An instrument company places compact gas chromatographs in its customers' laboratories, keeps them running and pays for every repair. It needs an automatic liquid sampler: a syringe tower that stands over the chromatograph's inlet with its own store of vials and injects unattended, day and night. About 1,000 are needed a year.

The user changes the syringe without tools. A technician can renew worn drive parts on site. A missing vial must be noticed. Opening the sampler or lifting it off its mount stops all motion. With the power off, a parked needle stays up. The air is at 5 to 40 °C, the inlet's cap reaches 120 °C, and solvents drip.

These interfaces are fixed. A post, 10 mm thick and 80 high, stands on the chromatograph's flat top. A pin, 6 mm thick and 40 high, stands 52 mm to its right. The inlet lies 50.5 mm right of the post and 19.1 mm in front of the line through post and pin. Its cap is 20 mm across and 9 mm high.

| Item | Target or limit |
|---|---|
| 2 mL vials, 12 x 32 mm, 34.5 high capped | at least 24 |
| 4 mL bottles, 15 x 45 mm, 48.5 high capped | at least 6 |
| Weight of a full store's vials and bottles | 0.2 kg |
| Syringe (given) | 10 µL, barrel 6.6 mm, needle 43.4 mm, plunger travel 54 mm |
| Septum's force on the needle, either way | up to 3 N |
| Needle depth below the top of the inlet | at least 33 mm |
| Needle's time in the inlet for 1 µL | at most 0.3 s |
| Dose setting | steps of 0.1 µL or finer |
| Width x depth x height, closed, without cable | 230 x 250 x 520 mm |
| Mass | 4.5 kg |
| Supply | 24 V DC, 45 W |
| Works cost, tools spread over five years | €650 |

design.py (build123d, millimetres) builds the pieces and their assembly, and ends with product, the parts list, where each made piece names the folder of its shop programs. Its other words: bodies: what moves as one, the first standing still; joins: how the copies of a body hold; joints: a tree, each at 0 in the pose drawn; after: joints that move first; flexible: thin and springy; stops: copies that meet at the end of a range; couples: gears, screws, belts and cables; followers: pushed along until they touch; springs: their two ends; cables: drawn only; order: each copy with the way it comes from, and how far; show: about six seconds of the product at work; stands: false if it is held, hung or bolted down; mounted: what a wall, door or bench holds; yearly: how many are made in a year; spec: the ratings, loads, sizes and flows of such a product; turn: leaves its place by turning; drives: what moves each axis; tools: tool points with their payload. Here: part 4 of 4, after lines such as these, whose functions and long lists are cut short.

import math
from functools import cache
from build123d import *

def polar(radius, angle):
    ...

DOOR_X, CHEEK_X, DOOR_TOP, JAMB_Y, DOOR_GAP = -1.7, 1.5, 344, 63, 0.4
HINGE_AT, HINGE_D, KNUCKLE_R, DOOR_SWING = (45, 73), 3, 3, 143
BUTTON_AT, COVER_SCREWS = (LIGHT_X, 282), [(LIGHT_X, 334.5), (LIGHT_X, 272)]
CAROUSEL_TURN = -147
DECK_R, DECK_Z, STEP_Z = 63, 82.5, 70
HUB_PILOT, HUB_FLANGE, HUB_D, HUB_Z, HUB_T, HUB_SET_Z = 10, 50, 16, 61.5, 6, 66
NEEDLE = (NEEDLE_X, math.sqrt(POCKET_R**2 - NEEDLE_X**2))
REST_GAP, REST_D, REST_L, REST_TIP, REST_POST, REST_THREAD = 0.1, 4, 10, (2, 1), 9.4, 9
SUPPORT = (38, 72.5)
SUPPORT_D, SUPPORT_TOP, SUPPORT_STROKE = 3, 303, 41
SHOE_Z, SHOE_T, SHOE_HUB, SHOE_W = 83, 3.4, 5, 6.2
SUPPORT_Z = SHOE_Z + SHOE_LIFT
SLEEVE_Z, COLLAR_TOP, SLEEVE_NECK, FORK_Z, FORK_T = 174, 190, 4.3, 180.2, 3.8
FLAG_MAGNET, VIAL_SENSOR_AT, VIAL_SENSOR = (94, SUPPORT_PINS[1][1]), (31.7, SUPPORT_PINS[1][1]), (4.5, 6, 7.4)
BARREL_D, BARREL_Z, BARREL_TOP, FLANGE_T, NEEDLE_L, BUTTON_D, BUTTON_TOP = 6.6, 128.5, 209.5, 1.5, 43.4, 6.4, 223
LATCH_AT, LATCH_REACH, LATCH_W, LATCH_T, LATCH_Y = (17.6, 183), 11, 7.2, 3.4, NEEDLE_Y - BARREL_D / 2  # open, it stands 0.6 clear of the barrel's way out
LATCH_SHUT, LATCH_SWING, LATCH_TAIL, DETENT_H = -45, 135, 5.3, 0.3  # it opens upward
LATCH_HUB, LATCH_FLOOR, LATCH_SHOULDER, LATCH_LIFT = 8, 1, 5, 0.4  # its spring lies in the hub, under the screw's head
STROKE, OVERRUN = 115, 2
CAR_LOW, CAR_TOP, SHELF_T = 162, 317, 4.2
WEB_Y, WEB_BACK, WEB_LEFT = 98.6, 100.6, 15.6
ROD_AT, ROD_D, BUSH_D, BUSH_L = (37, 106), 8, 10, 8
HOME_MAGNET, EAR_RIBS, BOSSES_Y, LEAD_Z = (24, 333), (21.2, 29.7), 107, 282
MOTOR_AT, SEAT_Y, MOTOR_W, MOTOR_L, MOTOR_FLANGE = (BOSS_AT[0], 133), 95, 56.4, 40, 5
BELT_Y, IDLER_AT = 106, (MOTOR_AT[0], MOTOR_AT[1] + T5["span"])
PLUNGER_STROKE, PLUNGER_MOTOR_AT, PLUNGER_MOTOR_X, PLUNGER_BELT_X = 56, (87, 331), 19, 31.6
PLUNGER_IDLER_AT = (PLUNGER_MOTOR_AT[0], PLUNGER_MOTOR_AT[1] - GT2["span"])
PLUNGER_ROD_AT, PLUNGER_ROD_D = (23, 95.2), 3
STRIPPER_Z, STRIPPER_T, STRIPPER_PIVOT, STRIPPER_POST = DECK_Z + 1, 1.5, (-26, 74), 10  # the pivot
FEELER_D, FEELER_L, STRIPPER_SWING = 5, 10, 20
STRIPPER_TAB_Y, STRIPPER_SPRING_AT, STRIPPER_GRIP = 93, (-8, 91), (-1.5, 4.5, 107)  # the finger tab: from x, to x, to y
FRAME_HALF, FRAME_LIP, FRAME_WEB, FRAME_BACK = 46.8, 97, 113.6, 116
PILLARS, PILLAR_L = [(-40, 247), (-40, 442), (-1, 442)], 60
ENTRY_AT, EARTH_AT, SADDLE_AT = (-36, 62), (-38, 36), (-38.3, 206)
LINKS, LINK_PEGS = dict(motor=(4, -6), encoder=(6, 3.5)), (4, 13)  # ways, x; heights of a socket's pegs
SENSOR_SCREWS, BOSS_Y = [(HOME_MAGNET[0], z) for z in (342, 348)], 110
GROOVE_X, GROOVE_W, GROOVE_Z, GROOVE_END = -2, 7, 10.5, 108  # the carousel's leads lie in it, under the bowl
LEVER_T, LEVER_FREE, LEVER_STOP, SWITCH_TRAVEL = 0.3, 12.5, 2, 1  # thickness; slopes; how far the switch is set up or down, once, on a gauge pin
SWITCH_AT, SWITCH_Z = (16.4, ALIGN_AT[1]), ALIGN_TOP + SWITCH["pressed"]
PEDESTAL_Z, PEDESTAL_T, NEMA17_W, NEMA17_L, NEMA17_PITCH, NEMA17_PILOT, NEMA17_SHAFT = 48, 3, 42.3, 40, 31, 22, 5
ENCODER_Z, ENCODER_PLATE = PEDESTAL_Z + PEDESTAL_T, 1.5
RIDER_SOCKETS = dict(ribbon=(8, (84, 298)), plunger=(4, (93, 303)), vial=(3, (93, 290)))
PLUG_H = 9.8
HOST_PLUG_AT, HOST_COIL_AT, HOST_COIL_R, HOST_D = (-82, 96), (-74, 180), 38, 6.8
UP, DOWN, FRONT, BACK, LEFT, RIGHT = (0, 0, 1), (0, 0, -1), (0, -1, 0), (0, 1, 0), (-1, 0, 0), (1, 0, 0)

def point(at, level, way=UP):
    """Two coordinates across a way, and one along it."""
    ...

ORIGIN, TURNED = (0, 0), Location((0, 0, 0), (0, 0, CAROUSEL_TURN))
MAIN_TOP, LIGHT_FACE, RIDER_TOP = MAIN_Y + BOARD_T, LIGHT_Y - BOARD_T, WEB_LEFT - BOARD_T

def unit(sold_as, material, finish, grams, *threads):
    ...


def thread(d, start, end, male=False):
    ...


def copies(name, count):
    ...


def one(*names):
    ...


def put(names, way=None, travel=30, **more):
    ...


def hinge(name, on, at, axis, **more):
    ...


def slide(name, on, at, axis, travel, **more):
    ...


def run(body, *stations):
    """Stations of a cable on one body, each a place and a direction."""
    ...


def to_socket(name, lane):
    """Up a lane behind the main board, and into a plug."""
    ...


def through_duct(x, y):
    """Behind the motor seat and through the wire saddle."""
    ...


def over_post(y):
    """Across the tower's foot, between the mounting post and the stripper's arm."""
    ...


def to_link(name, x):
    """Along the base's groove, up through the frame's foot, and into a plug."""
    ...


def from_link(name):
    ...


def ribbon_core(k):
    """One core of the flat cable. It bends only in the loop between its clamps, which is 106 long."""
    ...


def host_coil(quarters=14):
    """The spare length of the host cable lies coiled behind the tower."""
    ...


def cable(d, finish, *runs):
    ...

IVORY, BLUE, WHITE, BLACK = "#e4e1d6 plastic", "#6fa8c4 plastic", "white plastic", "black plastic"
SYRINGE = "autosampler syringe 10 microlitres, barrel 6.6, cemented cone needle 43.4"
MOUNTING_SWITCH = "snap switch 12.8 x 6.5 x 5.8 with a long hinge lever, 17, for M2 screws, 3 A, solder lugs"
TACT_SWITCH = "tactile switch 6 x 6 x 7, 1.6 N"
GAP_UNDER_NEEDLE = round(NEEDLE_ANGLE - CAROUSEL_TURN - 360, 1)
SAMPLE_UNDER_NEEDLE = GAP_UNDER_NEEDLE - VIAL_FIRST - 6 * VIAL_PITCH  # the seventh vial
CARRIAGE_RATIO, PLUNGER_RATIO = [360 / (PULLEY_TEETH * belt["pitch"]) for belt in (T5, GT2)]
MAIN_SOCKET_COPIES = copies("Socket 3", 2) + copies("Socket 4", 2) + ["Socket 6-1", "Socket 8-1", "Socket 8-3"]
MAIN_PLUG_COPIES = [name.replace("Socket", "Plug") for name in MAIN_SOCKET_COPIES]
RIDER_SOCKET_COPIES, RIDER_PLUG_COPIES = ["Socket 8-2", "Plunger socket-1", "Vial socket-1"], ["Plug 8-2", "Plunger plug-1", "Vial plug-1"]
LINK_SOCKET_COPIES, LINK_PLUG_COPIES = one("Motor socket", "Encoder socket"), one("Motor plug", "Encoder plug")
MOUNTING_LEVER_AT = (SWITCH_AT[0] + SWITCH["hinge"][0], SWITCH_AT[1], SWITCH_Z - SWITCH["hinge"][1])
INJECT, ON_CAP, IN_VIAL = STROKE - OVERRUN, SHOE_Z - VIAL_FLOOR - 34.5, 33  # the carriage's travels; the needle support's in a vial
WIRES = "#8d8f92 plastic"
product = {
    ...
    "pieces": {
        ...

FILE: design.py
        "Plunger belt": {**unit("timing belt round-tooth 2 mm, polyurethane, 3 wide, endless, 250 long, 125 teeth", "TPU", "#c98a1e plastic", 1), "flexible": True},
        "Rest screw": unit("set screw with nylon tip and locking patch M4 x 10, socket 2", "steel", "blackened steel", 0.6, thread(REST_D, (0, 0, REST_TIP[1]), (0, 0, REST_L), True)),
        "Idler spacer": unit("spacer sleeve 5.2 x 8 x 3", "steel", "zinc steel", 0.7),
        "Support pin": {**unit("slotted spring pin ISO 8752 1 x 6, 0.7 kN", "spring steel", "stainless steel", 0.02), "flexible": True},
        "Buffer": unit("buffer ring 7.7 x 11 x 4, 70 Shore A", "rubber NBR", "black rubber", 0.2),
        "Cable clamp": unit("screw-on flat cable clamp for 8 cores at 1.27 mm", "PA6", WHITE, 0.4),
        "Guide bush": unit("wrapped composite bush 8 x 10 x 8", "steel with PTFE lining", "tin", 1.7),
        "Stripper bush": unit("self-clinching spacer, bore 4, 10 long", "stainless steel", "stainless steel", 1.9),
        "Stripper screw": unit("knurled shoulder thumb screw 4 x 10, M3", "steel", "stainless steel", 3.3, thread(3, (0, 0, 0), (0, 0, -7), True)),
        "Latch screw": unit("low-head shoulder screw 4 x 5, M3", "steel", "stainless steel", 1.5, thread(3, (0, 0, 0), (0, 0, -7), True)),
        "Pillar": unit("hexagon standoff M3 x 60, male and female", "steel", "zinc steel", 12, thread(3, (0, 0, 0), (0, 0, -6), True), thread(3, (0, 0, PILLAR_L), (0, 0, PILLAR_L - 7))),
        "Syringe barrel": unit(SYRINGE, "glass", "clear", 6.3),
        "Syringe needle": unit(SYRINGE, "stainless steel", "stainless steel", 0.15),
        "Syringe plunger": unit(SYRINGE, "stainless steel", "stainless steel", 1.5),
        "Door catch": unit("magnetic catch 8 x 20, screw-on, 6 N", "ferrite in nylon", BLACK, 4),
        "Mounting switch case": unit(MOUNTING_SWITCH, "PBT", BLACK, 0.5),
        "Mounting switch lever": unit(MOUNTING_SWITCH, "stainless steel", "stainless steel", 0.1),
        "Align switch case": unit(TACT_SWITCH, "PA6", BLACK, 0.25),
        "Align switch button": unit(TACT_SWITCH, "acetal", BLACK, 0.05),
        "Home sensor": unit("Hall switch 5 V in a flanged case, with lead", "PA6", BLACK, 2),
        "Vial sensor": unit("Hall switch 5 V in a collared case 4.5 x 6 x 8.6, with lead", "PA6", BLACK, 0.8),
        "Pin header": unit("pin header 1 x 8, 2.54 mm", "PA6", BLACK, 0.5),
        "Pin socket": unit("pin socket 1 x 8, 2.54 mm", "PA6", BLACK, 0.7),
        **{f"Socket {ways}": unit(f"JST XH board socket, {ways} ways, 3 A", "PA6", WHITE, 0.1 * ways) for ways in (3, 4, 6, 8)},
        **{f"Plug {ways}": unit(f"JST XH plug, {ways} ways, 3 A", "PA6", WHITE, 0.1 * ways) for ways in (3, 4, 6, 8)},
        "Plunger socket": unit("JST XH board socket, 4 ways, 3 A", "PA6", WHITE, 0.4),
        "Plunger plug": unit("JST XH plug, 4 ways, 3 A", "PA6", WHITE, 0.4),
        "Vial socket": unit("JST XH board socket, 3 ways, 3 A", "PA6", WHITE, 0.3),
        "Vial plug": unit("JST XH plug, 3 ways, 3 A", "PA6", WHITE, 0.3),
        **{f"{name.title()} socket": unit(f"wire-to-wire socket 3 mm with snap pegs, {ways} ways, 5 A", "PA6", BLACK, 0.3 * ways) for name, (ways, _) in LINKS.items()},
        **{f"{name.title()} plug": unit(f"wire-to-wire plug 3 mm, {ways} ways, 5 A", "PA6", BLACK, 0.2 * ways) for name, (ways, _) in LINKS.items()},
        "Earth terminal": unit("ring terminal M3", "copper", "tin", 0.6),
        "Wire saddle": unit("push-in wire saddle for a 4 mm hole", "PA6", WHITE, 0.4),
        "Strain relief": unit("strain relief bush for 6.8 mm cable", "PA6", BLACK, 1.5),
        "Host plug": unit("moulded cable plug, 2 x 8 ways, 3 A", "PVC", WIRES, 22),
    },
    "bodies": {
        "frame": one("Base", "Frame"),
        "carousel": one("Carousel motor shaft", "Encoder wheel", "Hub", "Hub set screw", "Hub key", "Carousel tray", "Carousel rack", "Centre disc") + copies("Rack screw", 6) + copies("Disc screw", 2),
        "carriage rotor": one("Carriage motor shaft", "Carriage pulley", "Carriage pulley screw"),
        "carriage idler": one("Carriage idler", "Idler bearing outer"),
        "carriage": one(
            "Carriage", "Magnet", "Belt clip", "Clip screw", "Motor mount", "Plunger motor case", "Plunger belt", "Idler stud", "Idler nut", "Plunger rod",
            "Carriage board", "Syringe holder", "Flange spring", "Syringe barrel", "Syringe needle", "Latch spring", "Latch screw",
            "Support sleeve", "Support guide", "Guide screw", "Vial sensor", "Riding clamp screw",
        ) + RIDER_SOCKET_COPIES + RIDER_PLUG_COPIES + ["Park magnet-2", "Cable clamp-2"]
        + [copy for name in ("Guide bush", "Idler washer", "Mount screw", "Plunger motor screw", "Carriage board screw", "Holder screw", "Plunger rod clip") for copy in copies(name, 2)],
        "plunger rotor": one("Plunger motor shaft", "Plunger pulley", "Plunger pulley screw"),
        "plunger idler": one("Plunger idler"),
        "plunger": one("Plunger carrier", "Carrier insert", "Thumb screw", "Syringe plunger") + ["Magnet-2", "Belt clip-2", "Clip screw-2"],
        "support": one("Support rod", "Needle foot", "Support spring", "Support collar", "Support clip", "Support flag") + copies("Support pin", 2) + ["Magnet-3"],
        "latch": one("Latch"),
        "stripper": one("Stripper", "Stripper bush", "Spring stud", "Stripper rivet", "Feeler", "Feeler screw"),
        "door": one("Door", "Door catch") + copies("Catch screw", 2) + ["Magnet-4"],
        "align button": one("Align switch button"),
        "mounting switch": one("Mounting switch lever"),
    },
    "joins": [  # set screws, shoulder screws and the idlers' screw and nut have thread-locker as well
        *[[copy, "Base-1", "press"] for copy in copies("Base dowel", 2)],
        *[[copy, "Carriage-1", "press"] for copy in copies("Guide bush", 2)],  # the bushes are bonded as well
        *[[copy, "Board bracket-1", "press"] for copy in copies("Main standoff", 6) + copies("Light standoff", 2) + copies("Clinch nut", 2) + one("Clamp standoff")],
        *[[copy, "Front cover-1", "glue"] for copy in copies("Light pipe", 4)],
        *[[copy, "Stripper-1", "press"] for copy in one("Stripper bush", "Spring stud")],
        *[[copy, "Main board-1", "solder"] for copy in MAIN_SOCKET_COPIES + one("Pin header")],
        *[[copy, "Light board-1", "solder"] for copy in one("Pin socket", "Align switch case")],
        *[[copy, "Carriage board-1", "solder"] for copy in RIDER_SOCKET_COPIES],
        *[[*pair, "press"] for pair in zip(MAIN_PLUG_COPIES + RIDER_PLUG_COPIES + LINK_PLUG_COPIES, MAIN_SOCKET_COPIES + RIDER_SOCKET_COPIES + LINK_SOCKET_COPIES)],  # each plug has a detent
        *[[copy, "Frame-1", "snap"] for copy in LINK_SOCKET_COPIES],
        *[[copy, "Guide rod-1", "press"] for copy in copies("Buffer", 2)],
        *[[copy, "Support rod-1", "press"] for copy in copies("Support pin", 2)],
        *[[copy, "Plunger rod-1", "snap"] for copy in copies("Plunger rod clip", 2)],
        *[[copy, "Carriage-1", "glue"] for copy in ("Magnet-1", "Park magnet-2", "Vial sensor-1")],
        ["Hinge rod-1", "Front cover-1", "press"],
        ["Strike stud-1", "Strike-1", "press"],
        ["Encoder wheel-1", "Carousel motor shaft-1", "press"],
        ["Hub key-1", "Hub-1", "press"],
        ["Idler bearing outer-1", "Carriage idler-1", "press"],
        ["Park magnet-1", "Frame-1", "glue"],
        ["Magnet-4", "Door-1", "glue"],
        ["Magnet-3", "Support flag-1", "press"],
        ["Magnet-2", "Plunger carrier-1", "press"],  # the seat's rim is then heat-staked over it
        ["Carrier insert-1", "Plunger carrier-1", "press"],  # knurled, and set hot
        ["Support clip-1", "Support rod-1", "snap"],
        ["Support collar-1", "Support rod-1", "glue"],
        ["Wire saddle-1", "Frame-1", "snap"],
        ["Strain relief-1", "Frame-1", "snap"],
    ],
    "joints": [
        hinge("carousel", "frame", point(ORIGIN, HUB_Z), UP, range=[-180, 180]),
        slide("carriage", "frame", point(ROD_AT, CAR_LOW), DOWN, [-OVERRUN, STROKE], after={"carousel": GAP_UNDER_NEEDLE}),
        slide("plunger", "carriage", point(PLUNGER_ROD_AT, BUTTON_TOP), UP, [0, PLUNGER_STROKE]),
        hinge("carriage rotor", "frame", point(MOTOR_AT, BELT_Y, BACK), BACK),
        hinge("carriage idler", "frame", point(IDLER_AT, BELT_Y, BACK), BACK),
        hinge("plunger rotor", "carriage", point(PLUNGER_MOTOR_AT, PLUNGER_BELT_X, LEFT), LEFT),
        hinge("plunger idler", "carriage", point(PLUNGER_IDLER_AT, PLUNGER_BELT_X, LEFT), LEFT),
        slide("support", "carriage", point(SUPPORT, SLEEVE_Z), UP, [0, SUPPORT_STROKE]),  # no drive: the vial's cap or the inlet holds its foot back
        {**hinge("latch", "carriage", point(LATCH_AT, LATCH_Y, FRONT), FRONT, holds_by=["Latch-1", "Syringe holder-1"]),  # it rises over the detent as it turns
         "type": "turn-slide", "range": {"slide": [0, LATCH_LIFT], "turn": [0, LATCH_SWING]}, "after": {"latch.slide": DETENT_H}},
        hinge("stripper", "frame", point(STRIPPER_PIVOT, STRIPPER_Z), UP, range=[-STRIPPER_SWING, 0]),
        hinge("door", "frame", point(HINGE_AT, DOOR_TOP), UP, range=[0, DOOR_SWING], holds_by="hand"),  # the magnetic catch holds it shut
        slide("align button", "frame", point(BUTTON_AT, LIGHT_FACE, FRONT), BACK, [0, 0.25]),
        hinge("mounting switch", "frame", MOUNTING_LEVER_AT, FRONT, range=[0, LEVER_FREE - LEVER_STOP]),  # the top of the chromatograph's alignment pin lifts it
    ],
    "stops": [
        {"joint": "plunger", "at": 0, "between": ["Plunger carrier-1", "Carriage-1"]},
        {"joint": "plunger", "at": PLUNGER_STROKE, "between": ["Plunger carrier-1", "Carriage-1"]},
        {"joint": "carriage", "at": -OVERRUN, "between": ["Carriage-1", "Buffer-2"]},
        {"joint": "carriage", "at": STROKE, "between": ["Carriage-1", "Buffer-1"]},
        {"joint": "support", "at": 0, "between": ["Support collar-1", "Carriage-1"]},
        {"joint": "support", "at": SUPPORT_STROKE, "between": ["Support flag-1", "Support guide-1"]},
        {"joint": "latch.turn", "at": 0, "between": ["Latch-1", "Syringe holder-1"]},
        {"joint": "latch.turn", "at": LATCH_SWING, "between": ["Latch-1", "Syringe holder-1"]},
        {"joint": "latch.slide", "at": 0, "between": ["Latch-1", "Syringe holder-1"]},
        {"joint": "latch.slide", "at": LATCH_LIFT, "between": ["Latch-1", "Latch screw-1"]},
        {"joint": "door", "at": 0, "between": ["Door catch-1", "Strike-1"]},
        {"joint": "door", "at": DOOR_SWING, "between": ["Door-1", "Front cover-1"]},
    ],
    "couples": [
        {"follows": "carriage rotor", "drive": "carriage", "ratio": CARRIAGE_RATIO, "between": ["Carriage-1", "Carriage pulley-1"], "belt": "Carriage belt-1"},
        {"follows": "carriage idler", "drive": "carriage rotor", "between": ["Carriage idler-1", "Carriage pulley-1"], "belt": "Carriage belt-1"},
        {"follows": "plunger rotor", "drive": "plunger", "ratio": PLUNGER_RATIO, "between": ["Plunger carrier-1", "Plunger pulley-1"], "belt": "Plunger belt-1"},
        {"follows": "plunger idler", "drive": "plunger rotor", "between": ["Plunger idler-1", "Plunger pulley-1"], "belt": "Plunger belt-1"},
    ],

    "followers": [
        {"joint": "stripper", "between": ["Feeler-1", "Carousel tray-1"], "toward": -1},  # a finger pushes it back to let a carousel in
    ],
    "springs": [
        {"copy": "Support spring-1", "from": ["support", point(SUPPORT, SUPPORT_Z + SHOE_HUB)], "to": ["carriage", point(SUPPORT, SLEEVE_Z)]},
        {"copy": "Stripper spring-1", "from": ["stripper", point(STRIPPER_SPRING_AT, STRIPPER_TAB_Y, BACK)], "to": ["frame", point(STRIPPER_SPRING_AT, FRAME_WEB, BACK)]},
        {"copy": "Latch spring-1", "from": ["latch", point(LATCH_AT, LATCH_Y - LATCH_FLOOR, FRONT)], "to": ["carriage", point(LATCH_AT, LATCH_Y - LATCH_SHOULDER, FRONT)]},
    ],
    "drives": [  # rated: half of each motor's holding torque
        {"joint": "carousel", "by": ["Carousel motor stator-1", "Carousel motor shaft-1"], "rated": 0.21, "peak": 0.42, "speed": 180},
        {"joint": "carriage", "by": ["Carriage motor stator-1", "Carriage motor shaft-1"], "rated": 21, "peak": 43, "speed": 800},
        {"joint": "plunger", "by": ["Plunger motor case-1", "Plunger motor shaft-1"], "rated": 4.9, "peak": 9.8, "speed": 300},
    ],
    "tools": [
        {"on": "Syringe needle-1", "at": point(NEEDLE, BARREL_Z - NEEDLE_L), "payload_kg": 0.01},
        {"on": "Carousel tray-1", "at": point(ORIGIN, DECK_Z), "payload_kg": 0.2},
    ],
    # Rails: 24 V 2.5 A from the chromatograph, by the host cable to the supply socket, through a 3 A fuse and a diode, for the three
    #   drivers; 5 V 0.5 A from the step-down module on the main board, for controller, encoder, Hall switches and lights.
    #   The host cable also carries the serial link and the ready and start lines, at RS-232 levels.
    # Carousel motor (1.7 A), carriage motor (1.4 A) and plunger motor (0.6 A): a TMC2226 each, which the controller enables, and which
    #   reports a stall or overheating; four-core leads, and for the plunger four cores of the flat cable and the carriage board.
    #   The carousel's motor and encoder are plugged at the tower's foot. No brakes: without current the park magnets hold the carriage up.
    # Encoder: its lead, to the controller's interrupt pins. Carriage home: its lead. Plunger home and vial sensor: by the carriage board and the flat cable.
    # Stop circuit: the door's Hall switch (on the main board) and the mounting switch (its lead) lie in series. Either one, opened, has
    #   the controller ramp the motors down, and starts a timer that doesn't depend on the controller. After 0.15 s the timer works
    #   two gates: one cuts the carousel's and the plunger's drivers, the other the carriage's step pulses, so that its motor holds.
    #   The cable's screen goes to the earth screw on the frame.
    "cables": [
        cable(HOST_D, WIRES, run("frame", ((HOST_PLUG_AT[0], HOST_PLUG_AT[1] + 14, 7), BACK)), host_coil(), run("frame", *[(point(ENTRY_AT, FRAME_BACK + y, BACK), FRONT) for y in (6.4, -9.6)])),
        cable(3, WIRES, run("frame", (point(ENTRY_AT, FRAME_BACK - 9.6, BACK), FRONT), ((-36, 96.5, 72), UP)), through_duct(-36, 105.5), run("frame", ((-38, 92, 226), (-0.3, -1, 0.8))), to_socket("supply", 69)),
        cable(1.4, "#9bb52e plastic", run("frame", ((ENTRY_AT[0], FRAME_BACK - 9.6, ENTRY_AT[1] - 2.4), FRONT), ((-37, 102, 55), DOWN), ((EARTH_AT[0], BOSS_Y - 1.8, EARTH_AT[1] + 12), DOWN))),
        cable(2.6, BLACK, run("frame", ((GROOVE_X - 1.5, NEMA17_W / 2, 13), BACK)), to_link("motor", GROOVE_X - 1.5)),
        cable(2.2, WIRES, run("frame", ((3, 21, ENCODER_Z + 5), BACK), ((3, 31, 45), DOWN), ((1, 33, 22), DOWN)), to_link("encoder", GROOVE_X + 1.5)),
        cable(2.6, BLACK, from_link("motor"), over_post(107.5)[1:], through_duct(-40.5, 105.5), run("frame", ((-41, 94, 226), (-0.2, -1, 0.9)), ((-50, 77, 256), UP)), to_socket("carousel", 77)),
        cable(2.2, WIRES, from_link("encoder"), over_post(111.8), through_duct(-40.5, 110), run("frame", ((-41, 98, 229), (-0.2, -1, 0.9)), ((-50, 86, 258), UP)), to_socket("encoder", 86)),
        cable(2, BLACK, run("frame", (point(SWITCH_AT, SWITCH_Z), UP), ((11, 105, 64), UP)), over_post(104), through_duct(-36, 110), run("frame", ((-37, 96, 229), (-0.3, -1, 0.7)), ((-50, 81, 257), UP)), to_socket("mount", 81)),
        cable(2.6, BLACK, run("frame", ((MOTOR_AT[0] - 14.1, 60, MOTOR_AT[1] + 24.4), (-1, 0, 1.7)), ((-39, 68, 195), UP), ((-50, 73, 236), UP)), to_socket("carriage", 73)),
        cable(2, BLACK, run("frame", ((HOME_MAGNET[0], FRAME_WEB - 1.5, HOME_MAGNET[1] + 19), UP), ((12, 96, 380), (-0.5, -0.6, 1))), to_socket("home", 72)),
        *[cable(1, "#9aa39c plastic", ribbon_core(k)) for k in range(8)],
        *[cable(1.6, colour, run("carriage", ((x, 93, 319.5), DOWN), ((RIDER_TOP - PLUG_H, 93, z), RIGHT))) for colour, x, z in (("red plastic", -5.5, 300.5), ("blue plastic", -2.5, 305.5))],
        cable(1.4, BLACK, run(
            "carriage", ((30, WEB_BACK + 1.2, VIAL_SENSOR_AT[1]), (-0.6, 0.5, 0.6)), ((22, 102, 262), (-0.4, 0, 1)), ((19, 102, 276), (-0.2, 0, 1)), ((14, 99.6, LEAD_Z), LEFT),
            ((3, 96.5, LEAD_Z + 0.5), (-1, -0.5, 0.2)), ((-1, 94, 286.5), UP), (point(RIDER_SOCKETS["vial"][1], RIDER_TOP - PLUG_H, LEFT), RIGHT),
        )),
    ],
    "order": [
        {"group": "plunger drive", "steps": [
            put(one("Motor mount")),
            put(one("Plunger motor case", "Plunger motor shaft"), LEFT),
            put(copies("Plunger motor screw", 2), RIGHT),
            put(one("Plunger pulley"), RIGHT),
            put(one("Plunger pulley screw"), FRONT),
        ]},
        {"group": "carrier", "steps": [put(one("Plunger carrier")), put(["Magnet-2"], LEFT), put(one("Carrier insert"), FRONT)]},
        {"group": "plunger idler", "steps": [put(one("Idler stud")), put(one("Plunger idler"), RIGHT), put(["Idler washer-1"], RIGHT)]},
        {"group": "flag", "steps": [put(one("Support flag")), put(["Magnet-3"], LEFT)]},
        {"group": "needle support", "steps": [
            put(one("Support rod")),
            put(one("Support clip"), FRONT),
            put(one("Support collar"), DOWN, 120),
            put(["@flag"], UP, 70),
            put(["Support pin-2"], FRONT),
            put(one("Support guide"), UP),
        ]},
        {"group": "carriage board", "steps": [put(one("Carriage board")), put(RIDER_SOCKET_COPIES, LEFT)]},
        {"group": "carriage", "steps": [
            put(one("Carriage")),
            put(["Guide bush-1"], DOWN),
            put(["Guide bush-2"], UP, 45),
            put(["Magnet-1", "Park magnet-2", "Vial sensor-1"], BACK),
            put(one("Syringe holder"), FRONT, 50),
            put(one("Flange spring"), FRONT, 50),
            put(copies("Holder screw", 2), FRONT, 50),
            put(["@plunger idler"], LEFT),
            put(["Idler washer-2"], RIGHT),
            put(one("Idler nut"), RIGHT),
            put(one("Syringe barrel", "Syringe needle", "Syringe plunger"), FRONT, 50),
            put(one("Latch"), FRONT),
            put(one("Latch spring"), FRONT),
            put(one("Latch screw"), FRONT),
            put(["@carrier"], path=[[0, 0, 10], [0, -50, 0]]),
            put(one("Plunger rod"), UP, 150),
            put(["Plunger rod clip-1"], LEFT),
            put(["Plunger rod clip-2"], FRONT),
            put(one("Thumb screw"), FRONT),
            put(["@plunger drive"], path=[[0, 0, 2], [0, -50, 0]]),
            put(copies("Mount screw", 2), FRONT, 40),
            put(one("Plunger belt"), in_place="wound"),  # endless: slipped over both wheels with the mount let down, which is then drawn up and tightened
            put(["Belt clip-2"], FRONT),
            put(["Clip screw-2"], FRONT),
            put(["@carriage board"], path=[[-8, 0, 0], [0, -40, 0]]),
            put(copies("Carriage board screw", 2), LEFT, 40),
            put(RIDER_PLUG_COPIES[1:], path=[[-9, 0, 0], [0, -40, 0]]),
            put(RIDER_PLUG_COPIES[:1], LEFT),
            put(["Cable clamp-2"], FRONT),
            put(one("Riding clamp screw"), FRONT),
            put(["@needle support"], FRONT, 40),
            put(one("Guide screw"), FRONT),
            put(one("Support sleeve"), DOWN, 110),
            put(one("Support spring"), DOWN, 100),
            put(one("Needle foot"), DOWN),
            put(["Support pin-1"], FRONT),
            put(one("Guide rod", "Stay rod"), UP, 330),
            put(["Buffer-1"], DOWN),
            put(["Buffer-2"], UP, 40),
        ]},
        {"group": "idler", "steps": [put(one("Carriage idler")), put(one("Idler bearing inner", "Idler bearing outer"), BACK)]},
        {"group": "tensioner", "steps": [put(one("Tensioner")), put(one("Idler spacer"), BACK), put(["@idler"], BACK), put(one("Idler screw"), BACK)]},
        {"group": "stripper", "steps": [
            put(one("Stripper")),
            put(one("Stripper bush"), UP),
            put(one("Spring stud"), FRONT, 45),
            put(one("Stripper rivet"), UP),
            put(one("Feeler"), DOWN),
            put(one("Feeler screw"), UP),
        ]},
        {"group": "main board", "steps": [
            put(one("Main board")),
            put(MAIN_SOCKET_COPIES, BACK),
            put(one("Pin header"), FRONT),
        ]},
        {"group": "light board", "steps": [put(one("Light board")), put(one("Pin socket"), BACK), put(one("Align switch case", "Align switch button"), FRONT)]},
        {"group": "strike", "steps": [put(one("Strike")), put(one("Strike stud"), FRONT)]},
        {"group": "electronics", "steps": [
            put(one("Board bracket")),
            put(copies("Main standoff", 6) + one("Clamp standoff"), FRONT),
            put(copies("Light standoff", 2) + copies("Clinch nut", 2), BACK, 45),
            put(["@strike"], FRONT),
            put(one("Strike nut"), BACK, 45),
            put(["@main board"], BACK, 45),
            put(copies("Main board screw", 6), BACK, 40),
            put(["@light board"], FRONT),
            put(copies("Light board screw", 2), FRONT),
            put(MAIN_PLUG_COPIES + ["Cable clamp-1"], BACK, 55),
            put(one("Fixed clamp screw"), BACK, 55),
        ]},
        {"group": "front cover", "steps": [put(one("Front cover")), put(copies("Light pipe", 4), BACK, 100)]},
        {"group": "door", "steps": [put(one("Door")), put(["Door catch-1", "Magnet-4"], BACK, 70), put(copies("Catch screw", 2), BACK, 70)]},
        {"group": "tower", "steps": [
            put(one("Frame")),
            put(one("Mounting switch case", "Mounting switch lever"), FRONT),
            put(copies("Switch screw", 2), BACK),
            put(one("Home sensor", "Earth terminal", "Wire saddle", "Park magnet") + LINK_SOCKET_COPIES, FRONT),
            put(copies("Switch nut", 2) + copies("Sensor screw", 2) + one("Earth screw"), FRONT),
            put(one("Carriage motor caps", "Carriage motor stator", "Carriage motor shaft"), FRONT, 60),
            put(copies("Carriage motor screw", 4), FRONT, 55),
            put(one("Carriage pulley"), BACK),
            put(one("Carriage pulley screw"), path=[[0, 0, 15], [0, 30, 0]]),
            put(["@tensioner"], FRONT, 60),
            put(copies("Tensioner washer", 2), BACK),
            put(copies("Tensioner screw", 2), BACK),
            put(["@carriage"], FRONT, 80),
            put(copies("Rod clamp", 4), path=[[0, -1, 0], [0, 0, 22], [0, -50, 0]]),
            put(copies("Rod clamp screw", 4), FRONT, 50),
            put(one("Carriage belt"), in_place="wound"),  # endless: slipped on from behind, with the tensioner slack
            put(["Belt clip-1"], BACK),
            put(["Clip screw-1"], BACK),
            put(one("Stripper spring"), FRONT),
            put(["@stripper"], FRONT, 60),
            put(one("Stripper screw"), DOWN, 90),  # by hand, so that the user can take the stripper out
            put(one("Strain relief"), BACK),
            put(copies("Pillar", 3), FRONT, 70),
            put(["@electronics"], FRONT, 50),
            put(copies("Bracket screw", 3), FRONT),
            put(["@front cover"], FRONT, 110),
            put(one("Upper cover screw", "Lower cover screw"), FRONT),
            put(["@door"], FRONT, 80),
            put(one("Hinge rod"), DOWN, 350),
        ]},
        {"group": "carousel", "steps": [put(one("Carousel rack")), put(one("Carousel tray"), UP), put(copies("Rack screw", 6), UP, 45)]},
        put(one("Base")),
        put(copies("Base dowel", 2), UP, 50),
        put(one("Carousel motor caps", "Carousel motor stator", "Carousel motor shaft"), DOWN, 70),
        put(one("Encoder plate", "Encoder case", "Encoder wheel"), UP),
        put(copies("Carousel motor screw", 4), UP),
        put(one("Hub"), UP),
        put(one("Hub set screw"), (*polar(1, CAROUSEL_TURN + 90), 0), 60),
        put(one("Hub key"), UP),
        put(one("Bowl"), UP, 80),
        put(copies("Bowl screw", 3), UP, 80),
        put(["@carousel"], UP, 60),  # later it comes off under the tower: stripper out, gap to the back left, front tilted up
        put(one("Centre disc"), UP),
        put(copies("Disc screw", 2), UP),
        put(copies("Rest screw", 4), DOWN, 45),  # run up to the skirt's lowest place, and backed off by the gap
        put(["@tower"], path=[[0, 0, 3.3], [0, 110, 0]]),
        put(copies("Frame screw", 3), DOWN),
        put(LINK_PLUG_COPIES, path=[[0, 0, -10], [0, 30, 0]]),
        put(one("Rear cover"), BACK),
        put(copies("Rear cover screw", 5), BACK),
        put(copies("Rubber foot", 4), DOWN),
        put(one("Host plug"), LEFT, 60),
    ],
    "show": [  # turn a vial under the needle, draw the sample, turn the gap there, inject
        {"move": {"carousel": SAMPLE_UNDER_NEEDLE}, "seconds": 1},
        {"move": {"carriage": ON_CAP}, "seconds": 0.1},
        {"move": {"carriage": ON_CAP + IN_VIAL, "support": IN_VIAL}, "seconds": 0.5},
        {"move": {"plunger": 40}, "seconds": 0.9},
        {"move": {"carriage": ON_CAP, "support": 0}, "seconds": 0.4},
        {"move": {"carriage": 0}, "seconds": 0.1},
        {"move": {"carousel": GAP_UNDER_NEEDLE}, "seconds": 1},
        {"move": {"carriage": STROKE - SUPPORT_STROKE}, "seconds": 0.4},
        {"move": {"carriage": INJECT, "support": SUPPORT_STROKE - OVERRUN}, "seconds": 0.3},
        {"move": {"plunger": 0}, "seconds": 0.4},
        {"move": {"carriage": STROKE - SUPPORT_STROKE, "support": 0}, "seconds": 0.3},
        {"move": {"carriage": 0}, "seconds": 0.4},
        {"move": {"carousel": 0}, "seconds": 1},
    ],
    "stands": False,  # in use it sits on the chromatograph's post and alignment pin; on a bench it stands on its four feet
    "mounted": ["Base-1"],
    "spec": {"size": [210, 230, 470], "grams": 4060, "volts": 24, "watts": 45},
}
